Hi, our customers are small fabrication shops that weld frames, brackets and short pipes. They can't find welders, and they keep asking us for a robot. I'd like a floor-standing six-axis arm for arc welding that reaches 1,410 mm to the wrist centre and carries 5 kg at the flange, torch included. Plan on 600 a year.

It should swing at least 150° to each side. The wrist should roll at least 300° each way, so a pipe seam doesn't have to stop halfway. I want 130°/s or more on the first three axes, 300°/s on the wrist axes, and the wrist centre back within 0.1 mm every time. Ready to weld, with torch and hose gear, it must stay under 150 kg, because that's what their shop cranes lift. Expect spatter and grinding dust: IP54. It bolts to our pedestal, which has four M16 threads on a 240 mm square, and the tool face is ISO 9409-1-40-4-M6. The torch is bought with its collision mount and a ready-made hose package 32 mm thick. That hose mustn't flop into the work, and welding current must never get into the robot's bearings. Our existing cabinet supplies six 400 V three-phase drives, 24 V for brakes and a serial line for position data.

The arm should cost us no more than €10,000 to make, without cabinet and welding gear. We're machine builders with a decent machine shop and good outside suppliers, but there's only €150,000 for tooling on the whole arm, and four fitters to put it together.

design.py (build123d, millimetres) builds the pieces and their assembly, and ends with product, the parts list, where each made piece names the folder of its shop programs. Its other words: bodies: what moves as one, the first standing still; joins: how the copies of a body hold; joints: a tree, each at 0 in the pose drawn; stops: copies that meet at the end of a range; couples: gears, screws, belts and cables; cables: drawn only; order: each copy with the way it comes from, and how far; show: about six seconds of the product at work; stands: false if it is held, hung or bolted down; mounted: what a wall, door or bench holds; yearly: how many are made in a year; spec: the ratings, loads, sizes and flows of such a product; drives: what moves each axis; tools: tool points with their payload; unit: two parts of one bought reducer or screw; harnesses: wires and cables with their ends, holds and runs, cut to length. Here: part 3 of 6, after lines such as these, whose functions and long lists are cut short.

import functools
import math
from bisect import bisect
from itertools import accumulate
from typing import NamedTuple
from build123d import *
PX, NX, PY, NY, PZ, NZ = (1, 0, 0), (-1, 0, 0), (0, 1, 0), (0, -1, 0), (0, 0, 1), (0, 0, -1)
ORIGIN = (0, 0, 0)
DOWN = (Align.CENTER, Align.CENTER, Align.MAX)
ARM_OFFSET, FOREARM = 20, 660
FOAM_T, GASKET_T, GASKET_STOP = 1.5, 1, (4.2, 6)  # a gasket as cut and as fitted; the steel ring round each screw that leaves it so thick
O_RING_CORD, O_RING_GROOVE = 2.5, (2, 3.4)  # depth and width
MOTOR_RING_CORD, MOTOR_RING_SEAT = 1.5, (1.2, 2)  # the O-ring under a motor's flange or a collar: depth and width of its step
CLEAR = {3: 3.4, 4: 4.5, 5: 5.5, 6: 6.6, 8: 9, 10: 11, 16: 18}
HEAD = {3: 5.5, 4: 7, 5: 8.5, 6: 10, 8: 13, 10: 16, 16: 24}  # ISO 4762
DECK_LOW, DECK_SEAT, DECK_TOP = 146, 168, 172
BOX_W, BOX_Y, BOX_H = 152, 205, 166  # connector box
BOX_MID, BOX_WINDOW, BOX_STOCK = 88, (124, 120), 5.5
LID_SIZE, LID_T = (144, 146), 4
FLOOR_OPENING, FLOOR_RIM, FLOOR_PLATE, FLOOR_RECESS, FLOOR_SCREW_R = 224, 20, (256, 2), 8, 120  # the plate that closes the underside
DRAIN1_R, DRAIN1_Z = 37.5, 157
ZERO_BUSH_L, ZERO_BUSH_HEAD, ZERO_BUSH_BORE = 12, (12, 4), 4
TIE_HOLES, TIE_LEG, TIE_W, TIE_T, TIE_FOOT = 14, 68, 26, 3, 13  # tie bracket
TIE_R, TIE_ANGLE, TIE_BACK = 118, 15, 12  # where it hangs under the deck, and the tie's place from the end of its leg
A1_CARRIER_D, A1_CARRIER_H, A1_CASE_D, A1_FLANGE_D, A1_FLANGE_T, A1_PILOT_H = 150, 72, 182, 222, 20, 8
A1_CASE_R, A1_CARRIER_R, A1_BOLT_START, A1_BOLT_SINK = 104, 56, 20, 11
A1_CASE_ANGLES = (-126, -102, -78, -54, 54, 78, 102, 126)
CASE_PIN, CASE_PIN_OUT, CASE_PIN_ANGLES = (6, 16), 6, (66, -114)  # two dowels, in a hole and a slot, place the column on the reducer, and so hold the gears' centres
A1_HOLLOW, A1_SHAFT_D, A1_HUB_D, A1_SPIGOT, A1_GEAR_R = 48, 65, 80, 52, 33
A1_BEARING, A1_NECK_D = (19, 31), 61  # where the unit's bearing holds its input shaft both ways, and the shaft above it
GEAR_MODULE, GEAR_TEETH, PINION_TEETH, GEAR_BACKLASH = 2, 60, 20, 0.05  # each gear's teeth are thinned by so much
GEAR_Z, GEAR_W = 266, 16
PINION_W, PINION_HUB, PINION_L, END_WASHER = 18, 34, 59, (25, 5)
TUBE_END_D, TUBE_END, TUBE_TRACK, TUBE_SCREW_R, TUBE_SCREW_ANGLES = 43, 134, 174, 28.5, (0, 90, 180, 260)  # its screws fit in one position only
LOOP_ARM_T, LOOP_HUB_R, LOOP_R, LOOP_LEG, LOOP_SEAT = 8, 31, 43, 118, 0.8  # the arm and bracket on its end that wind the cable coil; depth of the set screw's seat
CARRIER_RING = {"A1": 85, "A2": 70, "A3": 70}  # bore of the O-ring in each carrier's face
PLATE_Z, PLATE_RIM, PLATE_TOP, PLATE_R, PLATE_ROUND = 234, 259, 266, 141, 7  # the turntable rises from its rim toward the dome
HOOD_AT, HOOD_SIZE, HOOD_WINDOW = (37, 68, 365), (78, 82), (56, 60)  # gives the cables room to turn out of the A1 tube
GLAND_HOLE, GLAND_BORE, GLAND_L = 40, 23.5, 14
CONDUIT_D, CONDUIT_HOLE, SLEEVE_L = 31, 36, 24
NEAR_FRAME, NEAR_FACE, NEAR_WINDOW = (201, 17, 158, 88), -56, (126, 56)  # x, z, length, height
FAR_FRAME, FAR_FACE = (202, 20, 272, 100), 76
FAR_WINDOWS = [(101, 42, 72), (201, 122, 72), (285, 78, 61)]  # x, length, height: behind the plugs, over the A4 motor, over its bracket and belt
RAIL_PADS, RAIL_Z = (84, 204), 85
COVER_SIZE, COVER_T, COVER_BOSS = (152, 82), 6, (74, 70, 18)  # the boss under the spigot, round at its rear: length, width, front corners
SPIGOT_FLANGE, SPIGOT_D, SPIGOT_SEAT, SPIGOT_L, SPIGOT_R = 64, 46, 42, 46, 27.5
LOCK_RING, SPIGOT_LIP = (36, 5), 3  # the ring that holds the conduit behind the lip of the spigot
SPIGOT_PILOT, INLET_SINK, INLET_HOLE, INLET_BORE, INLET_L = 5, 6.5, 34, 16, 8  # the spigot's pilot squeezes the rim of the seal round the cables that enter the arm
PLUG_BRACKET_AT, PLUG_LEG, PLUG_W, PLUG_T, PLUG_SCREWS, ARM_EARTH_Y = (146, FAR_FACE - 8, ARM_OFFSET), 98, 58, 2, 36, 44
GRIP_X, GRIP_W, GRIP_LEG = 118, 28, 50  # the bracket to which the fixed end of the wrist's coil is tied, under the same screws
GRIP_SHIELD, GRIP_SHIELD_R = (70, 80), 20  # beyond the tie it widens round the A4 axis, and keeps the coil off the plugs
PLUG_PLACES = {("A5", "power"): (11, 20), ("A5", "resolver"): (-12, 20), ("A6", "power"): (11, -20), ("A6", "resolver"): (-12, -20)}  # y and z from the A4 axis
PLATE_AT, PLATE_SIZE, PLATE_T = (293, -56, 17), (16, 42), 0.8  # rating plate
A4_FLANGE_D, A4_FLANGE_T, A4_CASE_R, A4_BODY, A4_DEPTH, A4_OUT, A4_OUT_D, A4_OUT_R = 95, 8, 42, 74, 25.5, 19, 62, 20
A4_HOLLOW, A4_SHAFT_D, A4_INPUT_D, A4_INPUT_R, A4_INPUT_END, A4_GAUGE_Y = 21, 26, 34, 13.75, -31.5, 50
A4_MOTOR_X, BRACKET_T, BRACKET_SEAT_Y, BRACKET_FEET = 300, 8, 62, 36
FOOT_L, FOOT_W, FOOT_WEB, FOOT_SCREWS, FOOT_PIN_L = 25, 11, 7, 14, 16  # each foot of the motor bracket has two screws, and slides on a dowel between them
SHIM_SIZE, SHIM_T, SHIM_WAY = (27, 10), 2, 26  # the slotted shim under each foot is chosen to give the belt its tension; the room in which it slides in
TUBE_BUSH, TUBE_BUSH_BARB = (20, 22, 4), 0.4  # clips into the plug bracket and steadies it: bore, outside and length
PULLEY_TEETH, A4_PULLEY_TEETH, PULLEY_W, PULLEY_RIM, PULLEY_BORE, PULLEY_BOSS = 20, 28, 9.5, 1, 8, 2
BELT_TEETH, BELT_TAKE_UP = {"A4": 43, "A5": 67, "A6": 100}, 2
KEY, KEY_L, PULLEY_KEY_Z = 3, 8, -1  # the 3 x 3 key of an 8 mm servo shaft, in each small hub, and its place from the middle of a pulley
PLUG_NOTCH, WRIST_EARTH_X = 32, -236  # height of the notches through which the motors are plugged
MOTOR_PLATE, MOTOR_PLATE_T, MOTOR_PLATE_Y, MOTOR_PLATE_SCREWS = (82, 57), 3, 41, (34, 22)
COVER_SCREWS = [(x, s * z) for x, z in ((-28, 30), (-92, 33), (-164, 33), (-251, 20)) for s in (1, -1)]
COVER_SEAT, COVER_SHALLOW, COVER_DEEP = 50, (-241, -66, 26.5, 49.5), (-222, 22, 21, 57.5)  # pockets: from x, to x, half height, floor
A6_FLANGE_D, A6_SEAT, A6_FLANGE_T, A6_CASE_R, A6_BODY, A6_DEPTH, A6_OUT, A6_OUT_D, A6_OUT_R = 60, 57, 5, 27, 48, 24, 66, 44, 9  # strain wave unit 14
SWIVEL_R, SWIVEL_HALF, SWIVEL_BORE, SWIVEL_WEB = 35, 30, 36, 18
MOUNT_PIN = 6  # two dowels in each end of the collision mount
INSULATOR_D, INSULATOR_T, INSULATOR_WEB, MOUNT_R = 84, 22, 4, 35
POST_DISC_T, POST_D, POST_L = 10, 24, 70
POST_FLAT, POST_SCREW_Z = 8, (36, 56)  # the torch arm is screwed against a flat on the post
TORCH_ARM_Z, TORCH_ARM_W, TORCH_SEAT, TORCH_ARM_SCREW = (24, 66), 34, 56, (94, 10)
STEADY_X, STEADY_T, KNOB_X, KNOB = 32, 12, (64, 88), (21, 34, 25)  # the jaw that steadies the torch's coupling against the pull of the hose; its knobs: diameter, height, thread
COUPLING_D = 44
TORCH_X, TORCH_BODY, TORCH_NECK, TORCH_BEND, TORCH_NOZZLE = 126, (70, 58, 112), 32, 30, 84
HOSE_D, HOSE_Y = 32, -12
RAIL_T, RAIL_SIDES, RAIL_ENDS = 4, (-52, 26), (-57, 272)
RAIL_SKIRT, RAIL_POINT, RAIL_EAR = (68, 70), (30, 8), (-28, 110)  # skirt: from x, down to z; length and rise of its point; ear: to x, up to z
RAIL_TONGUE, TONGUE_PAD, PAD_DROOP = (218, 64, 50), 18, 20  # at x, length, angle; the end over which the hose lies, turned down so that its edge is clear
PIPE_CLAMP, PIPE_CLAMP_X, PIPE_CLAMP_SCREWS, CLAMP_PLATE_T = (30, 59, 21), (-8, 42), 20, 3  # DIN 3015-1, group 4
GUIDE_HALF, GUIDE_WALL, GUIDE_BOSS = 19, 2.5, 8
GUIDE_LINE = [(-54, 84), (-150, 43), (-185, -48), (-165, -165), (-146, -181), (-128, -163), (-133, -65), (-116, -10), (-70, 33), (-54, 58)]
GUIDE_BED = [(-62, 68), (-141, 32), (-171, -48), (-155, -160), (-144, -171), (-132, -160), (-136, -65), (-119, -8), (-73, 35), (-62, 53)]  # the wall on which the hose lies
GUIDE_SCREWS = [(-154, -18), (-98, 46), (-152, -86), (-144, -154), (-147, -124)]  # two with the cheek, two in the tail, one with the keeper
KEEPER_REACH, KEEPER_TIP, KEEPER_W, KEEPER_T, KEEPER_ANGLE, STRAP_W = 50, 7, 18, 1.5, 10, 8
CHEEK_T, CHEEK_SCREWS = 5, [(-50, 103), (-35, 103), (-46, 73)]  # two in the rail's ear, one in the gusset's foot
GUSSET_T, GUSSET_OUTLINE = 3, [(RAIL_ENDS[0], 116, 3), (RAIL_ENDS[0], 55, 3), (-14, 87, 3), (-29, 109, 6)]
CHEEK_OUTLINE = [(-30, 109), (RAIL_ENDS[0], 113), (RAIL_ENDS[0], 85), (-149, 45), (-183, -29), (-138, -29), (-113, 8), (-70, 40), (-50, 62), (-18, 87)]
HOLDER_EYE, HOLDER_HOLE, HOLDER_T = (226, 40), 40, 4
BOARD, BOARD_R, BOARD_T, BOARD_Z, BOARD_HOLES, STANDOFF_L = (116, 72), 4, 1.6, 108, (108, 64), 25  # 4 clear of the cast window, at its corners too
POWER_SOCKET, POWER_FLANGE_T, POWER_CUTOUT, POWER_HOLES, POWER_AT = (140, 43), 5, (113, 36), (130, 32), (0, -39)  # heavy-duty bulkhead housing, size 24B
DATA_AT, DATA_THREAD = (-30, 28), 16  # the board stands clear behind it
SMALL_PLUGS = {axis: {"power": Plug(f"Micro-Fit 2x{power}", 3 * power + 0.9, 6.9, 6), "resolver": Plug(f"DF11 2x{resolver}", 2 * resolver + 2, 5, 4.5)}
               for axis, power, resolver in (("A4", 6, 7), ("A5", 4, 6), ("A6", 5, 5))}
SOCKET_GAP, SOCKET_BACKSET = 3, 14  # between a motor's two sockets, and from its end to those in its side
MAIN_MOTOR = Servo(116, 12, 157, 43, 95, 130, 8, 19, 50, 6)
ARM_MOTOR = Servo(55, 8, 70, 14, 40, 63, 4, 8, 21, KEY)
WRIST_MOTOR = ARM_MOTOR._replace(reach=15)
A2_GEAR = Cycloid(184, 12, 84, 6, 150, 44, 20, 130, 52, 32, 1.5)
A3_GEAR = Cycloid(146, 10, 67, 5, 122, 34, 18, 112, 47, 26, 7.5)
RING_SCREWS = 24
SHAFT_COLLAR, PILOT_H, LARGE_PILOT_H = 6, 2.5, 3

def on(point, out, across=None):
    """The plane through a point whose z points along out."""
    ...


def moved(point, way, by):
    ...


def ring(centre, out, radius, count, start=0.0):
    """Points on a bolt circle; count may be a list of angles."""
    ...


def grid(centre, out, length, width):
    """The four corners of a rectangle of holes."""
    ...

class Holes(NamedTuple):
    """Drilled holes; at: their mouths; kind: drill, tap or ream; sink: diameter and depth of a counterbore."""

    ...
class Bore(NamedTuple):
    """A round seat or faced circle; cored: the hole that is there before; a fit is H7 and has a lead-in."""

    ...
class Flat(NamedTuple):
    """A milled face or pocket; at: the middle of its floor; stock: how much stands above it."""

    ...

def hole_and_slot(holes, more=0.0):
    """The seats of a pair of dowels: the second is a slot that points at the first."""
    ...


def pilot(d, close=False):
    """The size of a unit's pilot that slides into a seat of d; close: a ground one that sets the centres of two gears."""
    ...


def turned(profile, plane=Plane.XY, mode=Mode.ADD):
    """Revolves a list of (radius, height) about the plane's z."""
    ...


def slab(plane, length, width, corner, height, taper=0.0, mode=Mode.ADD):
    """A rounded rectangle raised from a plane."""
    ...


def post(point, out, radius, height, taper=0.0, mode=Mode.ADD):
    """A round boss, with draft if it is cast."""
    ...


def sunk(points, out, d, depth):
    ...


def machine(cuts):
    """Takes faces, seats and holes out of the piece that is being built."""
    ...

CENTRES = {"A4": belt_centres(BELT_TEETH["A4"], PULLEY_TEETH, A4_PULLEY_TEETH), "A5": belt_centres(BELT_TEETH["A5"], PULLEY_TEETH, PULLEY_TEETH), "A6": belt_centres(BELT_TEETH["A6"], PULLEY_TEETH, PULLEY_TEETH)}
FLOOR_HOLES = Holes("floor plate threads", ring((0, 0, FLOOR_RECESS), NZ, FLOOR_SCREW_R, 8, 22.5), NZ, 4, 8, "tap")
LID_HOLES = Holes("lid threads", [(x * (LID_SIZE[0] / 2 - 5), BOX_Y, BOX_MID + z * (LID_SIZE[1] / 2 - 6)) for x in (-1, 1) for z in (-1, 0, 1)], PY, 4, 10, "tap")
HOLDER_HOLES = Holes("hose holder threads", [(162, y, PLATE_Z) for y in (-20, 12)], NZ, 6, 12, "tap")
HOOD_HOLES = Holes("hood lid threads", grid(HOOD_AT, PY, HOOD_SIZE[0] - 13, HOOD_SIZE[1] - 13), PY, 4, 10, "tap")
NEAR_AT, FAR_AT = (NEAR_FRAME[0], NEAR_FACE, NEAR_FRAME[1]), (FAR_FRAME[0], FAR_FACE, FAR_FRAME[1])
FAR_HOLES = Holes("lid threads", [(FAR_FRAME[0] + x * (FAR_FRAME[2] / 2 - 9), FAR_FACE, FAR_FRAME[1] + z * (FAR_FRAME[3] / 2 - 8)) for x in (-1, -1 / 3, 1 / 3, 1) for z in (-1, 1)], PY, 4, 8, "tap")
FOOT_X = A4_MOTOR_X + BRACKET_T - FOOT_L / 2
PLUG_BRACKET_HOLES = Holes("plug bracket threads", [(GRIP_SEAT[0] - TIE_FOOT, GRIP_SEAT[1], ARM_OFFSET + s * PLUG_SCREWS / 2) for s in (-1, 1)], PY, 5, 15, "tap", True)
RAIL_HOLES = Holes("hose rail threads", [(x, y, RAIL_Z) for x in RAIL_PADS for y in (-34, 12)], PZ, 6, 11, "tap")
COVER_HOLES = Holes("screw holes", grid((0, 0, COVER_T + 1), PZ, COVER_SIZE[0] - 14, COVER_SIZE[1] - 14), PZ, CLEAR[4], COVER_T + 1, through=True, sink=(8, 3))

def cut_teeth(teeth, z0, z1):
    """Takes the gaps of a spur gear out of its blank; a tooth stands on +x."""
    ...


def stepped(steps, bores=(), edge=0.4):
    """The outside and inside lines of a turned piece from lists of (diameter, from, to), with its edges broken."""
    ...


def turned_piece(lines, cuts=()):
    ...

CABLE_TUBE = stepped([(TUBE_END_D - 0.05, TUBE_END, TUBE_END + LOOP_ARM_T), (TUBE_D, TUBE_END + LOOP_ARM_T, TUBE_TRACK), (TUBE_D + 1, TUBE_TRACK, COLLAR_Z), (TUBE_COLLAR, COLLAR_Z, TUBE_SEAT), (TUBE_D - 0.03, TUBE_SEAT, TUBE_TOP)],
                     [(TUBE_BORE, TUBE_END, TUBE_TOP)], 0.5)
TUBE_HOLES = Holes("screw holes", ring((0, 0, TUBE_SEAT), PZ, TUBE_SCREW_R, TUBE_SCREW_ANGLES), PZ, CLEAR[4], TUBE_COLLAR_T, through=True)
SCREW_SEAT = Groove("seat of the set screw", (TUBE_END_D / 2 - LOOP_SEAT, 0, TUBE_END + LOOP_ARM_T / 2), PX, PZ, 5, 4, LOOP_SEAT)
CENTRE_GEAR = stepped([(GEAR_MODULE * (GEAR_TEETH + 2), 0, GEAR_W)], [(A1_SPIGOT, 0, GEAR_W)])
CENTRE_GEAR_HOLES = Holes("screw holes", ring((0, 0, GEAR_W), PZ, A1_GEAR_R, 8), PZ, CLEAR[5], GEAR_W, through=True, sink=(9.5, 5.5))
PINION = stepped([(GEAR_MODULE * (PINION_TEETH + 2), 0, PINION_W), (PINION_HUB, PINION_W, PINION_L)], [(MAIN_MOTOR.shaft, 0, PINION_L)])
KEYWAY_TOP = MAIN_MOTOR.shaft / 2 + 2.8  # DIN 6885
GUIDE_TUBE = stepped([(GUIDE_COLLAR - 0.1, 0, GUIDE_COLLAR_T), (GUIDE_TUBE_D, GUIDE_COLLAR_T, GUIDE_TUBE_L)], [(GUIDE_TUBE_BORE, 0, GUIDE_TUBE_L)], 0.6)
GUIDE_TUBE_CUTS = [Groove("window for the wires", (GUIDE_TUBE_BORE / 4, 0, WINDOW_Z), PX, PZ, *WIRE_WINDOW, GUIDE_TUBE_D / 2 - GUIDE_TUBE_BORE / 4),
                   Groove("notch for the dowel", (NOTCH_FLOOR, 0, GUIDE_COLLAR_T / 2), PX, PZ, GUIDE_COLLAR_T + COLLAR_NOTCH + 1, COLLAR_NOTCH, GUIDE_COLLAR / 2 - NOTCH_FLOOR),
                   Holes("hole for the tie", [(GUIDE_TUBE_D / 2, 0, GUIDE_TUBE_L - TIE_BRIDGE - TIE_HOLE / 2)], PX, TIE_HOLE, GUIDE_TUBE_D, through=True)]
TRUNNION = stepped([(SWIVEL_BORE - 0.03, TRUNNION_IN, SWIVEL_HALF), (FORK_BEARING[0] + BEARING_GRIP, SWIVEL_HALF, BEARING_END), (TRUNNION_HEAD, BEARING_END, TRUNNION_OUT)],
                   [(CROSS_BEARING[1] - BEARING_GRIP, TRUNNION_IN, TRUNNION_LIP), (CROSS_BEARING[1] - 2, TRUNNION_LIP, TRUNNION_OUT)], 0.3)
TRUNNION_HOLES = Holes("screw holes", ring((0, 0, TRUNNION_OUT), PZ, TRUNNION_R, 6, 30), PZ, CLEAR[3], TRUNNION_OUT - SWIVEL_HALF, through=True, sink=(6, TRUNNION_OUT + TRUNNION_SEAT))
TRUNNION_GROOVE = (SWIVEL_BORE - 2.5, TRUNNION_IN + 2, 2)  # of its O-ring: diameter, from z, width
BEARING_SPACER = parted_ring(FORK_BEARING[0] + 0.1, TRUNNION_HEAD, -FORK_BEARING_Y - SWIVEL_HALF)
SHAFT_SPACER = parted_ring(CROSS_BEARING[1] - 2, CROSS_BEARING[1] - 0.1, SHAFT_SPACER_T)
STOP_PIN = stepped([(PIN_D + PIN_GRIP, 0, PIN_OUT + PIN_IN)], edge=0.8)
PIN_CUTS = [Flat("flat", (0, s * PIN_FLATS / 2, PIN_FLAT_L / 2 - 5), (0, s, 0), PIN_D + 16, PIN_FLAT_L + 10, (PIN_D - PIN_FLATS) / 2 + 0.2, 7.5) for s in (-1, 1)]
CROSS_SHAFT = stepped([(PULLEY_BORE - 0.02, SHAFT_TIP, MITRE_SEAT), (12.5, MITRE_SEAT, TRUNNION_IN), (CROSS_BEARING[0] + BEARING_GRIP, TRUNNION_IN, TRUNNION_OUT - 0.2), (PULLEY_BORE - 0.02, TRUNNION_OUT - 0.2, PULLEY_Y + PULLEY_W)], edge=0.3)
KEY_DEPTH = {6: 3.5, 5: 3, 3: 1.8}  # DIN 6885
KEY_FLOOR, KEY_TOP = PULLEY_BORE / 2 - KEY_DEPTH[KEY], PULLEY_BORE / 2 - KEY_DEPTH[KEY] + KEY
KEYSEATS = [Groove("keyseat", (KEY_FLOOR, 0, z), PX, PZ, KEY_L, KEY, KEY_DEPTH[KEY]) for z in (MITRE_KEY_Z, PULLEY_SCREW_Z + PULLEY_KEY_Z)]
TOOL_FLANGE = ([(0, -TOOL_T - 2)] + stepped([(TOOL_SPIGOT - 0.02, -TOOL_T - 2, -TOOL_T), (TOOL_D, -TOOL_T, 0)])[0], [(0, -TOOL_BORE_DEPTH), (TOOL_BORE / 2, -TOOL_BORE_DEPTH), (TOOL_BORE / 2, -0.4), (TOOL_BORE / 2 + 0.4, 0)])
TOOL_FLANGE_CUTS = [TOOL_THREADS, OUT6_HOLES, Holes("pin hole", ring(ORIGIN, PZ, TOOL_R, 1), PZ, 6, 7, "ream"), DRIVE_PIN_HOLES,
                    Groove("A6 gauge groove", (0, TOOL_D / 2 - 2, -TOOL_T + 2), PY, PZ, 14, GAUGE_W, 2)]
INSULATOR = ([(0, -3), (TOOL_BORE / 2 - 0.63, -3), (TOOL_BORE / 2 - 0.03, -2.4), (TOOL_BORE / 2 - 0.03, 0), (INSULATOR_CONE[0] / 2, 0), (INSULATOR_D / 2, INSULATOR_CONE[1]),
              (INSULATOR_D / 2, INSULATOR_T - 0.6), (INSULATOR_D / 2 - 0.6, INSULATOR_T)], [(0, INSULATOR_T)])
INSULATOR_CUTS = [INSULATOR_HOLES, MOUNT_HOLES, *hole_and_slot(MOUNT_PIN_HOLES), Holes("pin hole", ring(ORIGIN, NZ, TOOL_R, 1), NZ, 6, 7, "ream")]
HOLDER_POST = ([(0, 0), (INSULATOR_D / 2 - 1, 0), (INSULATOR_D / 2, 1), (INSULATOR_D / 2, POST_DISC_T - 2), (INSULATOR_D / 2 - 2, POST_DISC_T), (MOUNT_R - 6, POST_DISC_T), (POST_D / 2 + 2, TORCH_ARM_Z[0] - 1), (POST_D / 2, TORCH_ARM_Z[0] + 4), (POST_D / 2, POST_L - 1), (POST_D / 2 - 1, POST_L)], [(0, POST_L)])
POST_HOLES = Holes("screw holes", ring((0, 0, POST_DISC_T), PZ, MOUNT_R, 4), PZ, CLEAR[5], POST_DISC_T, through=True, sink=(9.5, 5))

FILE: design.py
LEAD_HOLE = Holes("way of the switch lead", ring((0, 0, POST_DISC_T), PZ, MOUNT_R, [45]), PZ, 6, POST_DISC_T, through=True)
POST_PIN_HOLES = Holes("dowel hole", ring((0, 0, POST_DISC_T), PZ, MOUNT_R, 2, 135), PZ, MOUNT_PIN, POST_DISC_T, "ream", True)
POST_SCREWS = Holes("torch arm screws", [(-POST_D / 2, 0, z) for z in POST_SCREW_Z], NX, CLEAR[6], POST_D / 2 + POST_FLAT, through=True, sink=(10.5, 6.5))
POST_CUTS = [POST_HOLES, LEAD_HOLE, *hole_and_slot(POST_PIN_HOLES, 0.5), POST_SCREWS, Flat("torch arm seat", (POST_FLAT, 0, TORCH_ARM_Z[0] + 28), PX, POST_D + 16, 56, 6, 5.5)]
ZERO_BUSH = stepped([(8.04, -ZERO_BUSH_L, 0), (ZERO_BUSH_HEAD[0], 0, ZERO_BUSH_HEAD[1])], [(ZERO_BUSH_BORE, -ZERO_BUSH_L, ZERO_BUSH_HEAD[1])], 0.3)
SPIGOT = stepped([(SPIGOT_SEAT - 0.1, -SPIGOT_PILOT, 0), (SPIGOT_FLANGE, 0, 6), (SPIGOT_D, 6, SPIGOT_L)], [(LOCK_RING[0], -SPIGOT_PILOT, SPIGOT_L - SPIGOT_LIP), (CONDUIT_D + 1, SPIGOT_L - SPIGOT_LIP, SPIGOT_L)], 0.8)
SPIGOT_SCREWS = Holes("screw holes", ring((0, 0, 6), PZ, SPIGOT_R, 4, 45), PZ, CLEAR[4], 6, through=True)
SPIGOT_CUTS = [SPIGOT_SCREWS, Flat("outlet of the A3 cables", (0, -CONDUIT_D / 2 + 4, 19), NY, 24, 35, SPIGOT_FLANGE / 2 - CONDUIT_D / 2 + 4, 6)]


def make_cable_tube():
    return turned_piece(CABLE_TUBE, [TUBE_HOLES, SCREW_SEAT])


def make_centre_gear():
    with BuildPart() as gear:
        add(turned_piece(CENTRE_GEAR, [CENTRE_GEAR_HOLES]))
        cut_teeth(GEAR_TEETH, 0, GEAR_W)
    return gear.part


def make_pinion():
    with BuildPart() as gear:
        add(turned_piece(PINION))
        cut_teeth(PINION_TEETH, 0, PINION_W)
        Box(KEYWAY_TOP, MAIN_MOTOR.key, PINION_L, align=(Align.MIN, Align.CENTER, Align.MIN), mode=Mode.SUBTRACT)
    return gear.part


def make_guide_tube():
    return turned_piece(GUIDE_TUBE, GUIDE_TUBE_CUTS)


def make_trunnion():
    d, z, width = TRUNNION_GROOVE
    with BuildPart() as piece:
        add(turned_piece(TRUNNION, [TRUNNION_HOLES]))
        turned([(d / 2, z), (SWIVEL_BORE / 2, z), (SWIVEL_BORE / 2, z + width), (d / 2, z + width)], mode=Mode.SUBTRACT)
    return piece.part


def make_bearing_spacer():
    return turned_piece(BEARING_SPACER)


def make_shaft_spacer():
    return turned_piece(SHAFT_SPACER)


def make_stop_pin():
    return turned_piece(STOP_PIN, PIN_CUTS)


def make_cross_shaft():
    return turned_piece(CROSS_SHAFT, KEYSEATS)


def make_tool_flange():
    return turned_piece(TOOL_FLANGE, TOOL_FLANGE_CUTS)


def make_insulating_flange():
    return turned_piece(INSULATOR, INSULATOR_CUTS)


def make_holder_post():
    return turned_piece(HOLDER_POST, POST_CUTS)


def make_zero_bush():
    return turned_piece(ZERO_BUSH)


def make_conduit_spigot():
    return turned_piece(SPIGOT, SPIGOT_CUTS)


# ================================================================ milled and sheet pieces; outlines are (x, y, corner radius)
def disc(d):
    with BuildSketch() as shape:
        Circle(d / 2)
    return shape.sketch


def outline(corners):
    """A single number stands for a circle of that diameter."""
    if not isinstance(corners, list):
        return disc(corners)
    with BuildSketch() as shape:
        Polygon(*[c[:2] for c in corners], align=None)
        for x, y, radius in corners:
            if radius:
                fillet(shape.vertices().sort_by_distance((x, y, 0))[0], radius)
    return shape.sketch


def oblong(length, width, radius, at=(0, 0)):
    return [(at[0] + u * length / 2, at[1] + v * width / 2, radius) for u, v in ((1, 1), (-1, 1), (-1, -1), (1, -1))]


def flat_piece(shape, thickness, holes=(), windows=(), cuts=()):
    """A plate on z = 0 with round holes (x, y, diameter) and windows."""
    with BuildPart() as piece:
        with BuildSketch():
            add(shape)
            for x, y, d in holes:
                with Locations((x, y)):
                    Circle(d / 2, mode=Mode.SUBTRACT)
            for window in windows:
                add(outline(window), mode=Mode.SUBTRACT)
        extrude(amount=thickness, dir=PZ)
        machine(cuts)
    return piece.part


def seen_from(plane, points, d):
    """Holes of a mating piece, in a plate's own coordinates."""
    return [(round(q.X, 3), round(q.Y, 3), d) for q in (plane.to_local_coords(Vector(p)) for p in points)]


BRACKET_HALF, SOLE_X, FOOT_EDGE = ARM_MOTOR.side / 2, round(CENTRES["A4"] - BRACKET_SEAT_Y - SHIM_T, 2), BRACKET_FEET + FOOT_W / 2
BRACKET_OUTLINE = [(x, s * y, r) for s in (1, -1) for x, y, r in [(BRACKET_HALF, BRACKET_HALF, 3), (SOLE_X, BRACKET_HALF - 2.5, 5.5), (SOLE_X, FOOT_EDGE, 0), (-BRACKET_HALF, FOOT_EDGE, 0)][::s]]
FOOT_TOP = (-BRACKET_HALF, 0, FOOT_X - A4_MOTOR_X)
BRACKET_MOTOR_HOLES = Holes("motor screws", ring((0, 0, BRACKET_T), PZ, ARM_MOTOR.circle / 2, 4, 45), PZ, CLEAR[4], BRACKET_T, through=True, sink=(7.5, 4.2))
FOOT_HOLES = Holes("foot screws", grid(FOOT_TOP, NX, 2 * BRACKET_FEET, FOOT_SCREWS), NX, CLEAR[4], BRACKET_HALF + SOLE_X, through=True, sink=(7.5, BRACKET_HALF + SOLE_X - FOOT_WEB))
BRACKET_CUTS = [Flat("motor face", ORIGIN, NZ, 2 * BRACKET_HALF + 20, 2 * BRACKET_HALF + 4, FOOT_L - BRACKET_T, 7.5), Bore("motor pilot", ORIGIN, NZ, ARM_MOTOR.pilot, BRACKET_T + 0.5, 0, True), BRACKET_MOTOR_HOLES, FOOT_HOLES,
                Holes("dowel holes", [moved(FOOT_TOP, PY, s * BRACKET_FEET) for s in (-1, 1)], NX, 4, BRACKET_HALF + SOLE_X, "ream", True)]


def make_motor_bracket():
    with BuildPart() as bracket:
        with BuildSketch(Plane.XY.offset(BRACKET_T - FOOT_L)):
            add(outline(BRACKET_OUTLINE))
        extrude(amount=FOOT_L, dir=PZ)
        machine(BRACKET_CUTS)
    return bracket.part


def make_bracket_shim():  # one of a graded set, drawn at its middle thickness
    (length, width), slot = SHIM_SIZE, FOOT_SCREWS + CLEAR[4]
    with BuildPart() as shim:
        with BuildSketch():
            with Locations(((FOOT_L - length) / 2, 0)):
                RectangleRounded(length, width, 1)
            with Locations((slot / 2, 0)):
                SlotOverall(2 * slot, CLEAR[4], mode=Mode.SUBTRACT)
        extrude(amount=SHIM_T)
    return shim.part


LOOP_OUTLINE = [(x, s * y, r) for s in (1, -1) for x, y, r in [(LOOP_R - 2, TIE_W / 2 + 1, 4), (14, LOOP_HUB_R, 20), (-LOOP_HUB_R, LOOP_HUB_R, 26)][::s]]
LOOP_THREADS = Holes("bracket threads", [(LOOP_R - TIE_FOOT, s * TIE_HOLES / 2, LOOP_ARM_T) for s in (-1, 1)], PZ, 5, LOOP_ARM_T, "tap", True)
LOOP_SET_HOLE = Holes("set screw thread", [(0, -LOOP_HUB_R, LOOP_ARM_T / 2)], NY, 4, LOOP_HUB_R - TUBE_END_D / 2 + 0.5, "tap", True)
LOOP_CUTS = [Bore("tube seat", (0, 0, LOOP_ARM_T), PZ, TUBE_END_D, LOOP_ARM_T + 0.5, TUBE_END_D - 3, True), LOOP_THREADS, LOOP_SET_HOLE]


def make_loop_arm():
    return flat_piece(outline(LOOP_OUTLINE), LOOP_ARM_T, cuts=LOOP_CUTS)


TORCH_ARM_END, TORCH_ARM_STEP = TORCH_ARM_SCREW[0] + 8, TORCH_ARM_SCREW[0] - 16
TORCH_ARM_OUTLINE = [(POST_FLAT, TORCH_ARM_Z[0], 0.5), (TORCH_ARM_END, TORCH_ARM_Z[0], 1), (TORCH_ARM_END, TORCH_SEAT, 2), (TORCH_ARM_STEP, TORCH_SEAT, 5.5), (TORCH_ARM_STEP, TORCH_ARM_Z[1], 3), (POST_FLAT, TORCH_ARM_Z[1], 2)]
TORCH_ARM_SIDE = on((0, TORCH_ARM_W / 2, 0), NY)
TORCH_HOLES = Holes("torch screws", [(TORCH_ARM_SCREW[0], s * TORCH_ARM_SCREW[1], TORCH_ARM_Z[0]) for s in (-1, 1)], NZ, CLEAR[6], TORCH_SEAT - TORCH_ARM_Z[0], through=True, sink=(10.5, 20))
KNOB_THREADS = Holes("knob threads", [(x, 0, TORCH_ARM_Z[0]) for x in KNOB_X], NZ, 6, 15, "tap")
TORCH_ARM_CUTS = [TORCH_HOLES, KNOB_THREADS, Holes("post screw threads", [(POST_FLAT, 0, z) for z in POST_SCREW_Z], NX, 6, 18, "tap")]
STEADY_HOLES = Holes("knob holes", [(x, 0, 0) for x in KNOB_X], NZ, 7.5, STEADY_T, through=True)  # with room to set the jaw


def make_torch_arm():
    with BuildPart() as piece:
        with BuildSketch(TORCH_ARM_SIDE):
            add(outline(TORCH_ARM_OUTLINE))
        extrude(amount=TORCH_ARM_W, dir=NY)
        machine(TORCH_ARM_CUTS)
    return piece.part


def steady_outline():
    length = TORCH_X - COUPLING_D / 2 + 6 - STEADY_X
    with BuildSketch() as shape:
        add(outline(oblong(length, TORCH_ARM_W, 1.5, (STEADY_X + length / 2, 0))))
        with Locations((TORCH_X, 0)):
            Circle(COUPLING_D / 2, mode=Mode.SUBTRACT)
    return shape.sketch


def make_torch_steady():
    return flat_piece(steady_outline(), STEADY_T, cuts=[STEADY_HOLES])


LID_PLANE = on((0, BOX_Y + GASKET_T, BOX_MID), PY, NX)
LID_SCREWS = seen_from(LID_PLANE, LID_HOLES.at, CLEAR[4])
LID_BOARD_HOLES = Holes("board screws", grid((0, BOARD_Z - BOX_MID, LID_T), PZ, *BOARD_HOLES), PZ, CLEAR[3], LID_T, through=True)
LID_SOCKET_HOLES = Holes("socket threads", grid((*POWER_AT, LID_T), PZ, *POWER_HOLES), PZ, 4, LID_T, "tap", True)
ARM_LID_PLANE, ARM_LID_T = on(moved(FAR_AT, PY, GASKET_T), PY), 2
ARM_LID_SCREWS = seen_from(ARM_LID_PLANE, FAR_HOLES.at, CLEAR[4])
HOOD_LID_PLANE = on(moved(HOOD_AT, PY, GASKET_T), PY)
HOOD_SCREWS = seen_from(HOOD_LID_PLANE, HOOD_HOLES.at, CLEAR[4])
FLOOR_PLATE_PLANE = on((0, 0, FLOOR_RECESS - GASKET_T), NZ)
FLOOR_SCREWS = seen_from(FLOOR_PLATE_PLANE, FLOOR_HOLES.at, CLEAR[4])
COVER_GASKET_LINE = [(x, s * z, r) for s in (1, -1) for x, z, r in [(40, 11, 35), (29.5, 29.5, 35), (11, 40, 35), (-70, 38.5, 0), (-150, 38.5, 0), (-215, 37, 100), (-260, 30, 3)][::s]]
COVER_WINDOW_LINE = [(x, s * (z + 0.5), r) for s in (1, -1) for x, z, r in [(COVER_DEEP[1], COVER_DEEP[2], 14), (COVER_SHALLOW[1] + 6, COVER_DEEP[2], 3), (COVER_SHALLOW[1], COVER_SHALLOW[2], 3), (COVER_SHALLOW[0], COVER_SHALLOW[2], 7.5)][::s]]


def make_base_lid():
    return flat_piece(outline(oblong(*LID_SIZE, 6)), LID_T, LID_SCREWS + [(*DATA_AT, DATA_THREAD + 0.2)], [oblong(*POWER_CUTOUT, 3, POWER_AT)], [LID_BOARD_HOLES, LID_SOCKET_HOLES])


def make_arm_lid():
    return flat_piece(outline(oblong(*FAR_FRAME[2:], 10)), ARM_LID_T, ARM_LID_SCREWS)


def make_hood_lid():
    return flat_piece(outline(oblong(*HOOD_SIZE, 8)), LID_T, HOOD_SCREWS + [(0, 0, GLAND_HOLE)])


def make_floor_plate():
    return flat_piece(disc(FLOOR_PLATE[0]), FLOOR_PLATE[1], FLOOR_SCREWS)


GASKETS = {  # outline, holes, window
    name: (corners, [(p[0], p[1], GASKET_STOP[1]) for p in holes], window) for name, corners, holes, window in (
        ("base", oblong(*LID_SIZE, 6), LID_SCREWS, oblong(*BOX_WINDOW, 8)),
        ("arm", oblong(*FAR_FRAME[2:], 10), ARM_LID_SCREWS, oblong(FAR_FRAME[2] - 28, FAR_WINDOWS[0][2], 8)),
        ("hood", oblong(*HOOD_SIZE, 8), HOOD_SCREWS, oblong(*HOOD_WINDOW, 12)),
        ("floor", FLOOR_PLATE[0], FLOOR_SCREWS, FLOOR_OPENING),
        ("side", oblong(*COVER_SIZE, 8), COVER_HOLES.at, oblong(*NEAR_WINDOW, 10)),
        ("wrist", COVER_GASKET_LINE, COVER_SCREWS, COVER_WINDOW_LINE))
}


def gasket(corners, holes, window):
    return flat_piece(outline(corners), FOAM_T, holes, [window])


def make_side_gasket():
    return gasket(*GASKETS["side"])


def make_base_gasket():
    return gasket(*GASKETS["base"])


def make_arm_gasket():
    return gasket(*GASKETS["arm"])


def make_hood_gasket():
    return gasket(*GASKETS["hood"])


def make_floor_gasket():
    return gasket(*GASKETS["floor"])


def make_wrist_gasket():
    return gasket(*GASKETS["wrist"])


def make_motor_plate():  # the slots let the belt be tensioned, and a finger reaches the plugs through the notches
    slots = [oblong(CLEAR[4] + 2 * BELT_TAKE_UP, CLEAR[4], 2.2, p[:2]) for p in grid(ORIGIN, PZ, *[2 * v for v in MOTOR_PLATE_SCREWS])]
    (x, y), back, half = [v / 2 for v in MOTOR_PLATE], WRIST_MOTOR.side / 2, PLUG_NOTCH / 2
    corners = [(s * u, s * v, r) for s in (1, -1) for u, v, r in ((x, -y, 4), (x, -half, 1), (back, -half, 3), (back, half, 3), (x, half, 1), (x, y, 4))]
    return flat_piece(outline(corners), MOTOR_PLATE_T, [(0, 0, WRIST_MOTOR.pilot + 0.3)] + seen_from(Plane.XY, ring(ORIGIN, PZ, WRIST_MOTOR.circle / 2, 4, 45), CLEAR[4]), slots)


def make_end_washer():
    return flat_piece(disc(END_WASHER[0]), END_WASHER[1], [(0, 0, CLEAR[6])])


def make_clamp_plate():
    span = PIPE_CLAMP_X[1] - PIPE_CLAMP_X[0]
    return flat_piece(outline(oblong(span + PIPE_CLAMP[0], PIPE_CLAMP[1], 3)), CLAMP_PLATE_T, seen_from(Plane.XY, grid(ORIGIN, PZ, span, 2 * PIPE_CLAMP_SCREWS), CLEAR[6]))


def make_rating_plate():
    return flat_piece(outline(oblong(*PLATE_SIZE, 1.5)), PLATE_T)


def make_hose_holder():
    (x, y0, _), (_, y1, _), (ex, ey) = *HOLDER_HOLES.at, HOLDER_EYE
    shape = outline([(x - 10, y0 - 10, 6), (x + 14, y0 - 10, 8), (ex + 28, ey - 14, 20), (ex + 28, ey + 28, 24), (ex - 28, ey + 28, 20), (ex - 34, y1 + 9, 10), (x - 10, y1 + 9, 6)])
    return flat_piece(shape, HOLDER_T, [(x, y0, CLEAR[6]), (x, y1, CLEAR[6]), (ex, ey, HOLDER_HOLE)])


def make_guide_cheek():
    c = CHEEK_OUTLINE
    with BuildSketch() as shape:
        with BuildLine():
            Polyline(*c[:3])
            ThreePointArc(*c[2:5])
            Line(*c[4:6])
            ThreePointArc(*c[5:8])
            Polyline(*c[7:], c[0])
        make_face()
        fillet([shape.vertices().sort_by_distance((*p, 0))[0] for p in c[4:6]], 10)
    return flat_piece(shape.sketch, CHEEK_T, [(*p, CLEAR[4]) for p in GUIDE_SCREWS[:2]] + [(*p, CLEAR[5]) for p in CHEEK_SCREWS])


def make_guide_gusset():
    """Stiffens the neck of the cheek where it meets the rail."""
    return flat_piece(outline(GUSSET_OUTLINE), GUSSET_T, [(*p, CLEAR[5]) for p in CHEEK_SCREWS])


def flange(edge, along, outward, thickness, span, length, angle):
    """A bend of one thickness' radius and its leg, from the lower edge of a sheet that lies square to z; a positive angle folds up."""
    side, a = math.copysign(1, angle), math.radians(abs(angle))
    centre = thickness / 2 + side * 1.5 * thickness
    spot = lambda r, t, run=0: (r * math.sin(t) + run * math.cos(t), centre - side * (r * math.cos(t) - run * math.sin(t)))
    normal = Vector(outward).cross(Vector(PZ))
    with BuildSketch(Plane(origin=edge, x_dir=outward, z_dir=normal)) as profile:
        with BuildLine():
            ThreePointArc(*[spot(thickness, t) for t in (0, a / 2, a)])
            Polyline(spot(thickness, a), spot(thickness, a, length), spot(2 * thickness, a, length), spot(2 * thickness, a))
            ThreePointArc(*[spot(2 * thickness, t) for t in (a, a / 2, 0)])
            Line(spot(2 * thickness, 0), spot(thickness, 0))
        make_face()
    extrude(profile.sketch, amount=span, dir=along)


def tie_slots(leg):
    """Across, along the leg, and the size of each."""
    return [(0, leg - TIE_BACK + s * 6, 12, 4) for s in (1, -1)]


AXIS_DEPTH = PLUG_BRACKET_AT[1] + PLUG_T  # from the plug bracket's foot to the A4 axis
PLUG_WINDOWS = [(-z, AXIS_DEPTH - y, SMALL_PLUGS[axis][kind].height + 2.4, SMALL_PLUGS[axis][kind].width + 2.4) for (axis, kind), (y, z) in PLUG_PLACES.items()]
PLUG_HOLES = [(0, AXIS_DEPTH - y, d) for y, d in ((0, TUBE_BUSH[1]), (ARM_EARTH_Y, CLEAR[6]))]


def bracket_foot(width, thickness, screws):
    return outline([(2 * thickness, -width / 2, 0), (TIE_FOOT + 7, -width / 2, 3), (TIE_FOOT + 7, width / 2, 3), (2 * thickness, width / 2, 0)]), [(TIE_FOOT, s * screws / 2, CLEAR[5]) for s in (-1, 1)]


def angle_bracket(width, thickness, screws, leg, windows):
    foot, holes = bracket_foot(width, thickness, screws)
    with BuildPart() as piece:
        add(flat_piece(foot, thickness, holes))
        flange((2 * thickness, -width / 2, 0), PY, NX, thickness, width, leg - 2 * thickness, 90)
        for y, z, across, along in windows:
            slab(on((0, y, z), PX), across, along, 0.5, thickness, mode=Mode.SUBTRACT)
    return piece.part


def make_tie_bracket():
    return angle_bracket(TIE_W, TIE_T, TIE_HOLES, TIE_LEG, tie_slots(TIE_LEG))


def make_loop_bracket():
    return angle_bracket(TIE_W, TIE_T, TIE_HOLES, LOOP_LEG, tie_slots(LOOP_LEG))


def make_plug_bracket():  # carries the plugs at which the wrist parts from the arm
    with BuildPart() as piece:
        add(angle_bracket(PLUG_W, PLUG_T, PLUG_SCREWS, PLUG_LEG, PLUG_WINDOWS))
        for y, z, d in PLUG_HOLES:
            sunk([(0, y, z)], NX, d, PLUG_T)
    return piece.part


GRIP_SCREWS = [(x - GRIP_X, z - ARM_OFFSET, CLEAR[5]) for x, _, z in PLUG_BRACKET_HOLES.at]
GRIP_FOOT = [(x, s * y, r) for s in (1, -1) for x, y, r in [(GRIP_SCREWS[0][0] + 7, PLUG_SCREWS / 2 + 7, 3), (GRIP_SCREWS[0][0] - 7, PLUG_SCREWS / 2 + 7, 3), (GRIP_SCREWS[0][0] - 7, GRIP_W / 2, 2), (2 * PLUG_T, GRIP_W / 2, 0)][::s]]
GRIP_AXIS = PLUG_BRACKET_AT[1]  # from the grip bracket's foot to the A4 axis
SHIELD_HALF, SHIELD_ROOT, SHIELD_END = GRIP_SHIELD[0] / 2, GRIP_AXIS - GRIP_SHIELD[1] / 2, GRIP_AXIS + GRIP_SHIELD[1] / 2
SHIELD_OUTLINE = [(-GRIP_W / 2, SHIELD_ROOT - 8, 0), (GRIP_W / 2, SHIELD_ROOT - 8, 0), (GRIP_W / 2, GRIP_LEG, 4), (SHIELD_HALF, GRIP_LEG, 4), (SHIELD_HALF, SHIELD_END, GRIP_SHIELD_R),
                  (-SHIELD_HALF, SHIELD_END, GRIP_SHIELD_R), (-SHIELD_HALF, SHIELD_ROOT, 15), (-GRIP_W / 2, SHIELD_ROOT, 4)]  # across and along the leg; the wires pass through its open corner
GRIP_HOLES = [(0, GRIP_AXIS, TUBE_BUSH[1])]

def make_grip_bracket():
    with BuildPart() as piece:
        add(flat_piece(outline(GRIP_FOOT), PLUG_T, GRIP_SCREWS))
        flange((2 * PLUG_T, -GRIP_W / 2, 0), PY, NX, PLUG_T, GRIP_W, GRIP_LEG - 2 * PLUG_T, 90)
        add(Plane.YZ * flat_piece(outline(SHIELD_OUTLINE), PLUG_T, GRIP_HOLES))
        for y, z, across, along in tie_slots(GRIP_LEG):
            slab(on((0, y, z), PX), across, along, 0.5, PLUG_T, mode=Mode.SUBTRACT)
    return piece.part


KEEPER_BACK, KEEPER_LEG = GUIDE_HALF - KEEPER_T, KEEPER_REACH + KEEPER_TIP - KEEPER_T


def make_hose_keeper():
    """A stirrup over the guide's two flanges, held by one of its screws."""
    with BuildPart() as piece:
        slab(Plane.XY, 2 * KEEPER_BACK, KEEPER_W, 0, KEEPER_T)
        for way in (PX, NX):
            flange(moved((0, -KEEPER_W / 2, 0), way, KEEPER_BACK), PY, way, KEEPER_T, KEEPER_W, KEEPER_LEG, 90)
            sunk([moved((0, 0, KEEPER_T + KEEPER_REACH), way, GUIDE_HALF + KEEPER_T)], way, CLEAR[4], KEEPER_T)
    return piece.part


RAIL_FOLD = RAIL_SIDES[0] + 2 * RAIL_T  # where the side bends begin
TONGUE_SIDES, RELIEF = (HOSE_Y - 14, HOSE_Y + 14), 4
RAIL_OUTLINE = [(RAIL_ENDS[0], RAIL_FOLD, 0), (RAIL_ENDS[1], RAIL_FOLD, 0), (RAIL_ENDS[1], TONGUE_SIDES[0] - RELIEF, 2), (RAIL_TONGUE[0] - RELIEF, TONGUE_SIDES[0] - RELIEF, 0), (RAIL_TONGUE[0] - RELIEF, TONGUE_SIDES[0], 0), (RAIL_TONGUE[0], TONGUE_SIDES[0], 0),
                (RAIL_TONGUE[0], TONGUE_SIDES[1], 0), (RAIL_TONGUE[0] - RELIEF, TONGUE_SIDES[1], 0), (RAIL_TONGUE[0] - RELIEF, RAIL_SIDES[1], 6), (RAIL_ENDS[0], RAIL_SIDES[1], 6)]
RAIL_SCREWS = [(x, y, CLEAR[6]) for x, y, _ in RAIL_HOLES.at]
CLINCH_D, CLINCH_SHANK, CLINCH_H = 8.8, 2.3, 4.1
CLINCH_HOLES = Holes("clinch nut holes", [(x, HOSE_Y + s * PIPE_CLAMP_SCREWS, RAIL_T) for x in PIPE_CLAMP_X for s in (-1, 1)], PZ, CLINCH_D, RAIL_T, through=True)
RAIL_SCREWS += [(x, y, CLINCH_D) for x, y, _ in CLINCH_HOLES.at]
PAD_Z = RAIL_Z + 4 * RAIL_T - 3 * RAIL_T * math.cos(math.radians(RAIL_TONGUE[2])) + RAIL_TONGUE[1] * math.sin(math.radians(RAIL_TONGUE[2]))
SKIRT_LEG, EAR_LEG = RAIL_Z - RAIL_T - RAIL_SKIRT[1], RAIL_EAR[1] - RAIL_Z - 2 * RAIL_T


def make_hose_rail():
    (root, length, angle), width = RAIL_TONGUE, TONGUE_SIDES[1] - TONGUE_SIDES[0]
    with BuildPart() as pad:
        flange(ORIGIN, PY, PX, RAIL_T, width, TONGUE_PAD, -angle - PAD_DROOP)
    with BuildPart() as piece:
        add(flat_piece(outline(RAIL_OUTLINE), RAIL_T, RAIL_SCREWS))
        flange((RAIL_SKIRT[0], RAIL_FOLD, 0), PX, NY, RAIL_T, RAIL_ENDS[1] - RAIL_SKIRT[0], SKIRT_LEG, -90)
        with BuildSketch(on((RAIL_ENDS[1], RAIL_SIDES[0], RAIL_SKIRT[1] - RAIL_Z), NY)):
            Polygon((0, 0), (0, RAIL_POINT[1]), (-RAIL_POINT[0], 0), align=None)
        extrude(amount=RAIL_T, dir=PY, mode=Mode.SUBTRACT)
        flange((RAIL_ENDS[0], RAIL_FOLD, 0), PX, NY, RAIL_T, RAIL_EAR[0] - RAIL_ENDS[0], EAR_LEG, 90)
        flange((root, TONGUE_SIDES[0], 0), PY, PX, RAIL_T, width, length, angle)
        add(Pos(root, TONGUE_SIDES[0], 2 * RAIL_T) * Rot(0, -angle, 0) * Pos(length, 0, -2 * RAIL_T) * pad.part)
        sunk([(x, RAIL_SIDES[0], z - RAIL_Z) for x, z in CHEEK_SCREWS[:2]], NY, CLEAR[5], RAIL_T)
    return piece.part


# ================================================================ hose guide: two moulded shells, parted on z = 0
def guide_outline(g, corner):
    with BuildSketch() as shape:
        with BuildLine():
            ThreePointArc(*g[:3])
            Line(*g[2:4])
            ThreePointArc(*g[3:6])
            Line(*g[5:7])
            ThreePointArc(*g[6:9])
            Polyline(*g[8:], g[0])
        make_face()
        fillet(shape.vertices(), corner)
    return shape.sketch


GUIDE_PART = GUIDE_HALF - GUIDE_WALL


@functools.cache
def make_guide_near():
    with BuildPart() as shell:
        with BuildSketch(Plane.XY.offset(GUIDE_PART)):
            add(guide_outline(GUIDE_LINE, 9))
        extrude(amount=GUIDE_WALL, dir=PZ)
        fillet(shell.faces().sort_by(Axis.Z)[-1].edges(), 2)
        with BuildSketch(Plane.XY.offset(GUIDE_PART)):
            add(guide_outline(GUIDE_BED, 5))
        extrude(amount=GUIDE_PART, dir=NZ, taper=1)
        with BuildSketch(Plane.XY.offset(GUIDE_PART)):
            offset(guide_outline(GUIDE_BED, 5), -2)
        extrude(amount=GUIDE_PART, dir=NZ, taper=-1, mode=Mode.SUBTRACT)
        for x, y in GUIDE_SCREWS:
            post((x, y, GUIDE_PART), NZ, GUIDE_BOSS / 2 + 0.3, GUIDE_PART, 1)
            post((x, y, 0), PZ, CLEAR[4] / 2 + 0.2, GUIDE_HALF, 0.6, Mode.SUBTRACT)
    return shell.part


def make_guide_far():
    with BuildPart() as shell:
        add(make_guide_near())
        mirror(about=Plane.XY, mode=Mode.REPLACE)
    return shell.part


def make_resolver_board():
    return flat_piece(outline(oblong(*BOARD, BOARD_R)), BOARD_T, seen_from(Plane.XY, grid(ORIGIN, PZ, *BOARD_HOLES), 3.2))


# ================================================================ bought units
GAP = 0.4  # between the parts of a unit that turn in each other
END_SCREW = {19: 6, 14: 5}
KEY_SPAN = {19: (10, 46), 14: (9, 27)}
MOTOR_SOCKETS = (-183, -149)  # along a main motor's shaft: resolver, power
ELBOW_BOX, ELBOW_SOCKETS, SOCKET_TURN = (62, 34, 23), (-60, 32), 25  # the elbow motor's terminal box: width, length, height; its two sockets: along the shaft, and apart; how far they are turned from the motor's end
SOCKET_OUT, SOCKET_MOUTH = 22, 26
MOTOR_SEAMS, SEAM = (0.28, 0.7), (1.2, 0.6)  # where the end shields meet the stator, in body lengths behind the flange; width and depth


def hollow_for_rotor(m):
    turned([(0, 10), (m.shaft / 2 + 3 + GAP, 10), (m.shaft / 2 + 3 + GAP, -m.flange - 6), (m.side / 4 + GAP, -m.flange - 6), (m.side / 4 + GAP, -m.body * 0.7), (m.shaft / 2 + GAP, -m.body * 0.7), (m.shaft / 2 + GAP, -m.body - 2), (0, -m.body - 2)], mode=Mode.SUBTRACT)


def make_large_motor(m):
    half, bevel, bolt = m.side / 2, m.side * 0.19, m.circle / 2 / math.sqrt(2)
    octagon = lambda h, c: [(sx * a, sy * b) for sx, sy, turn in ((1, 1, 1), (-1, 1, -1), (-1, -1, 1), (1, -1, -1)) for a, b in [(h, h - c), (h - c, h)][::turn]]
    with BuildPart() as case:
        with BuildSketch(Plane.XY.offset(-m.body)):
            Polygon(*octagon(half, bevel), align=None)
            fillet(vertices(), 4)
        extrude(amount=m.body - m.flange)
        chamfer(case.faces().sort_by(Axis.Z)[0].edges(), 2.5)
        with BuildSketch(*[Plane.XY.offset(-m.flange - round(m.body * share)) for share in MOTOR_SEAMS]):
            Rectangle(m.side + 2, m.side + 2)
            Polygon(*octagon(half - SEAM[1], bevel), align=None, mode=Mode.SUBTRACT)
        extrude(amount=SEAM[0] / 2, both=True, mode=Mode.SUBTRACT)
        with Locations((0, 0, -m.flange)), GridLocations(2 * bolt, 2 * bolt, 2, 2):  # room for the screws and their key
            Cylinder(HEAD[m.screw] / 2 + 0.5, m.body, align=DOWN, mode=Mode.SUBTRACT)
            Cylinder(HEAD[m.screw] / 2 + 4, round(m.body * MOTOR_SEAMS[0]), align=DOWN, mode=Mode.SUBTRACT)
        with BuildSketch(Plane.XY.offset(-m.flange)):
            Polygon(*octagon(half, 6), align=None)
            with GridLocations(2 * bolt, 2 * bolt, 2, 2):
                Circle(CLEAR[m.screw] / 2, mode=Mode.SUBTRACT)
        extrude(amount=m.flange)
        with BuildSketch(Plane.XY.offset(-m.body)):  # cap over brake and resolver
            Polygon(*octagon(half - 8, bevel + 4), align=None)
            fillet(vertices(), 16)
        extrude(amount=m.cap, dir=NZ, taper=2)
        fillet(case.faces().sort_by(Axis.Z)[0].edges(), 5)
        if m == MAIN_MOTOR:
            slab(on((0, half - 16, sum(MOTOR_SOCKETS) / 2), PY), 34, 62, 3, 16)
        else:
            slab(on((0, half - 4, ELBOW_SOCKETS[0]), PY), *ELBOW_BOX[:2], 5, ELBOW_BOX[2] + 4)
        post(ORIGIN, PZ, pilot(m.pilot, m == MAIN_MOTOR) / 2, LARGE_PILOT_H)
        hollow_for_rotor(m)
    return case.part


def socket_mouth(axis, kind):
    """On a small motor: the A4 motor has its two sockets in its end, the others in their side."""
    m, (power, resolver) = ARM_MOTOR, SMALL_PLUGS[axis].values()
    across = (power.width + SOCKET_GAP) / 2 if kind == "resolver" else -(resolver.width + SOCKET_GAP) / 2
    return on((0, across, -m.body - m.cap), NZ, PY) if axis == "A4" else on((-m.side / 2, across, SOCKET_BACKSET - m.body - m.cap), NX, PY)


def make_small_motor(m, axis):
    length = m.body + m.cap
    with BuildPart() as case:
        slab(Plane.XY.offset(-length), m.side, m.side, 5, length)
        post(ORIGIN, PZ, pilot(m.pilot) / 2, PILOT_H)
        sunk(ring(ORIGIN, PZ, m.circle / 2, 4, 45), PZ, m.screw, m.flange + 1)
        hollow_for_rotor(m)
        for kind, plug in SMALL_PLUGS[axis].items():
            slab(socket_mouth(axis, kind), plug.width + 0.4, plug.height + 0.4, 0, -plug.depth - 0.2, mode=Mode.SUBTRACT)
    return case.part


def make_motor_shaft(m, pulley=0):
    """pulley: where the middle of a small motor's pulley lies."""
    r, collar = m.shaft / 2, PILOT_H if pulley else SHAFT_COLLAR
    with BuildPart() as shaft:
        turned([(0, m.reach), (r - 0.5, m.reach), (r, m.reach - 0.5), (r, collar), (r + 3, collar), (r + 3, -m.flange - 6 - GAP), (m.side / 4, -m.flange - 6 - GAP), (m.side / 4, GAP - m.body * 0.7), (r, GAP - m.body * 0.7), (r, -m.body), (0, -m.body)])
        if pulley:
            machine([KEYSEATS[1]._replace(at=(KEY_FLOOR, 0, pulley + PULLEY_KEY_Z))])
        else:
            z0, z1 = KEY_SPAN[m.shaft]
            slab(on((r - KEY_DEPTH[m.key], 0, (z0 + z1) / 2), PX), m.key, z1 - z0, m.key / 2 - 0.01, m.key, mode=Mode.SUBTRACT)
            sunk([(0, 0, m.reach)], PZ, END_SCREW[m.shaft], 18)
    return shaft.part


def make_key(m):
    z0, z1 = KEY_SPAN[m.shaft]
    with BuildPart() as key:
        slab(on((m.shaft / 2 - KEY_DEPTH[m.key], 0, (z0 + z1) / 2), PX), m.key, z1 - z0, m.key / 2 - 0.01, m.key)
    return key.part


def make_small_key():
    """As it lies in a shaft along z."""
    with BuildPart() as key:
        slab(on((KEY_FLOOR, 0, 0), PX), KEY, KEY_L, KEY / 2 - 0.01, KEY)
    return key.part


def keyed_bore(low, high):
    sunk([(0, 0, high)], PZ, PULLEY_BORE, high - low)
    slab(Plane.XY.shift_origin(((KEY_TOP + 0.2) / 2, 0, 0)).offset(low), KEY_TOP + 0.2, KEY, 0, high - low, mode=Mode.SUBTRACT)


def make_angled_socket():
    """M23 socket that turns on its foot; its mouth looks along +x."""
    with BuildPart() as socket:
        slab(Plane.XY, 27, 27, 4, 4)
        post((0, 0, 4), PZ, 11.5, SOCKET_OUT - 4)
        turned([(0, -14), (8, -14), (12, -11), (13, -6), (13, SOCKET_MOUTH - 13), (11.5, SOCKET_MOUTH - 13), (11.5, SOCKET_MOUTH), (0, SOCKET_MOUTH)], on((0, 0, SOCKET_OUT), PX))
    return socket.part


def o_ring_groove(d, z):
    depth, width = O_RING_GROOVE
    turned([(d / 2 - depth, z - width / 2), (d, z - width / 2), (d, z + width / 2), (d / 2 - depth, z + width / 2)], mode=Mode.SUBTRACT)


def face_groove(bore, face, out):
    (depth, width), r = O_RING_GROOVE, (bore + O_RING_CORD) / 2
    turned([(r - width / 2, 0), (r - width / 2, -depth), (r + width / 2, -depth), (r + width / 2, 0)], on(face, out), Mode.SUBTRACT)


def make_o_ring(bore, cord=O_RING_CORD):
    with BuildPart() as seal:
        Torus((bore + cord) / 2, cord / 2)
    return seal.part


CASE_RING = {axis: d - 2 * O_RING_GROOVE[0] for axis, d in (("A1", A1_CASE_D), ("A2", A2_GEAR.body), ("A3", A3_GEAR.body), ("A6", A6_BODY))}
A6_RING_X = A6_SEAT - 15
FACE_RING_SINK, MOTOR_RING_SINK = O_RING_GROOVE[0] - O_RING_CORD / 2, MOTOR_RING_SEAT[0] - MOTOR_RING_CORD / 2
A1_FLANGE_Z = PLATE_Z - DECK_SEAT
A1_HUB_Z = GEAR_Z - DECK_SEAT


def make_a1_case():
    r, top = pilot(A1_CASE_D) / 2, A1_FLANGE_Z + A1_PILOT_H
    with BuildPart() as case:
        turned([(A1_CARRIER_D / 2 + GAP, 6), (r - 2, 6), (r, 8), (r, A1_FLANGE_Z - A1_FLANGE_T), (A1_FLANGE_D / 2, A1_FLANGE_Z - A1_FLANGE_T), (A1_FLANGE_D / 2, A1_FLANGE_Z), (r, A1_FLANGE_Z), (r, top - 1), (r - 1, top), (A1_CARRIER_D / 2 + GAP, top)])
        o_ring_groove(A1_CASE_D, top - 4.5)
        sunk(ring((0, 0, A1_FLANGE_Z), PZ, A1_CASE_R, A1_CASE_ANGLES), PZ, 8, A1_FLANGE_T)
        sunk(ring((0, 0, A1_FLANGE_Z), PZ, A1_CASE_R, CASE_PIN_ANGLES), PZ, CASE_PIN[0], CASE_PIN[1] - CASE_PIN_OUT)
    return case.part


def make_a1_carrier():
    holes = Holes("", ring((0, 0, A1_CARRIER_H), PZ, A1_CARRIER_R, 9, A1_BOLT_START), PZ, CLEAR[10], A1_CARRIER_H, sink=(17, A1_BOLT_SINK))
    with BuildPart() as carrier:
        add(turned_piece(stepped([(pilot(A1_CARRIER_D), 0, A1_CARRIER_H)], [(A1_HOLLOW, 0, A1_BEARING[0]), (A1_SHAFT_D + 2 * GAP, *A1_BEARING), (A1_NECK_D + 2 * GAP, A1_BEARING[1], A1_CARRIER_H)]), [holes]))
        face_groove(CARRIER_RING["A1"], ORIGIN, NZ)
        sunk([(DRAIN1_R, 0, A1_CARRIER_H)], PZ, 6, A1_CARRIER_H)  # its oil port, over the sump
    return carrier.part


def make_a1_input():
    low, high = A1_BEARING[0] + GAP, A1_BEARING[1] - GAP
    return turned_piece(stepped([(A1_SHAFT_D, low, high), (A1_NECK_D, high, A1_HUB_Z - 14), (A1_HUB_D, A1_HUB_Z - 14, A1_HUB_Z), (pilot(A1_SPIGOT, True), A1_HUB_Z, A1_HUB_Z + 6)], [(A1_HOLLOW, low, A1_HUB_Z + 6)]), [Holes("", ring((0, 0, A1_HUB_Z), PZ, A1_GEAR_R, 8), PZ, 5, 12)])


def make_cycloid_case(g, zero):
    holes = Holes("", ring((0, 0, g.flange_t), PZ, g.case_r, RING_SCREWS, g.start), PZ, CLEAR[g.screw], g.flange_t)
    with BuildPart() as case:
        add(turned_piece(stepped([(pilot(g.body), -g.depth, 0), (g.flange_d, 0, g.flange_t), (g.out_d + 10, g.flange_t, g.out - 3)], [(g.out_d + 2 * GAP, -g.depth, g.out - 3)], 0.8), [holes]))
        o_ring_groove(g.body, -6)
        sunk([(*zero, g.flange_t)], PZ, 4, 2)  # zero mark under the gauge bush
    return case.part


def make_cycloid_carrier(g, seal):
    with BuildPart() as carrier:
        add(turned_piece(stepped([(pilot(g.out_d), 1 - g.depth, g.out)], [(g.gear + 2 * GAP, 1 - g.depth, g.out)]), [Holes("", ring((0, 0, g.out), PZ, g.out_r, RING_SCREWS, 7.5), PZ, g.screw, 17)]))
        face_groove(seal, (0, 0, g.out), PZ)
    return carrier.part


def make_cycloid_input(m, g, face):
    """The input gear, keyed on the motor's shaft; face: where the motor's flange lies."""
    start, end, screw = face + SHAFT_COLLAR, face + m.reach + 2, END_SCREW[m.shaft]
    with BuildPart() as gear:
        add(turned_piece(stepped([(g.gear, start, 6)], [(m.shaft, start, end), (CLEAR[screw], end, end + 14), (HEAD[screw] + 1, end + 14, 6)], 0.3)))
        with Locations((0, 0, start)):
            Box(m.shaft / 2 + m.key - KEY_DEPTH[m.key] + 0.3, m.key, end - start, align=(Align.MIN, Align.CENTER, Align.MIN), mode=Mode.SUBTRACT)
    return gear.part


def make_a4_case():
    holes = Holes("", ring((0, 0, A4_FLANGE_T), PZ, A4_CASE_R, 12), PZ, CLEAR[3], A4_FLANGE_T)
    return turned_piece(stepped([(pilot(A4_BODY), -A4_DEPTH, 0), (A4_FLANGE_D, 0, A4_FLANGE_T), (A4_BODY, A4_FLANGE_T, A4_OUT - 2.5)], [(A4_SHAFT_D + 2 * GAP, -A4_DEPTH, 2), (A4_OUT_D + 2 * GAP, 2, A4_OUT - 2.5)]), [holes])


def make_a4_output():
    return turned_piece(stepped([(pilot(A4_OUT_D), 2 + GAP, A4_OUT)], [(A4_SHAFT_D + 2 * GAP, 2 + GAP, A4_OUT)], 0.3), [Holes("", ring((0, 0, A4_OUT), PZ, A4_OUT_R, 8), PZ, 4, 8)])
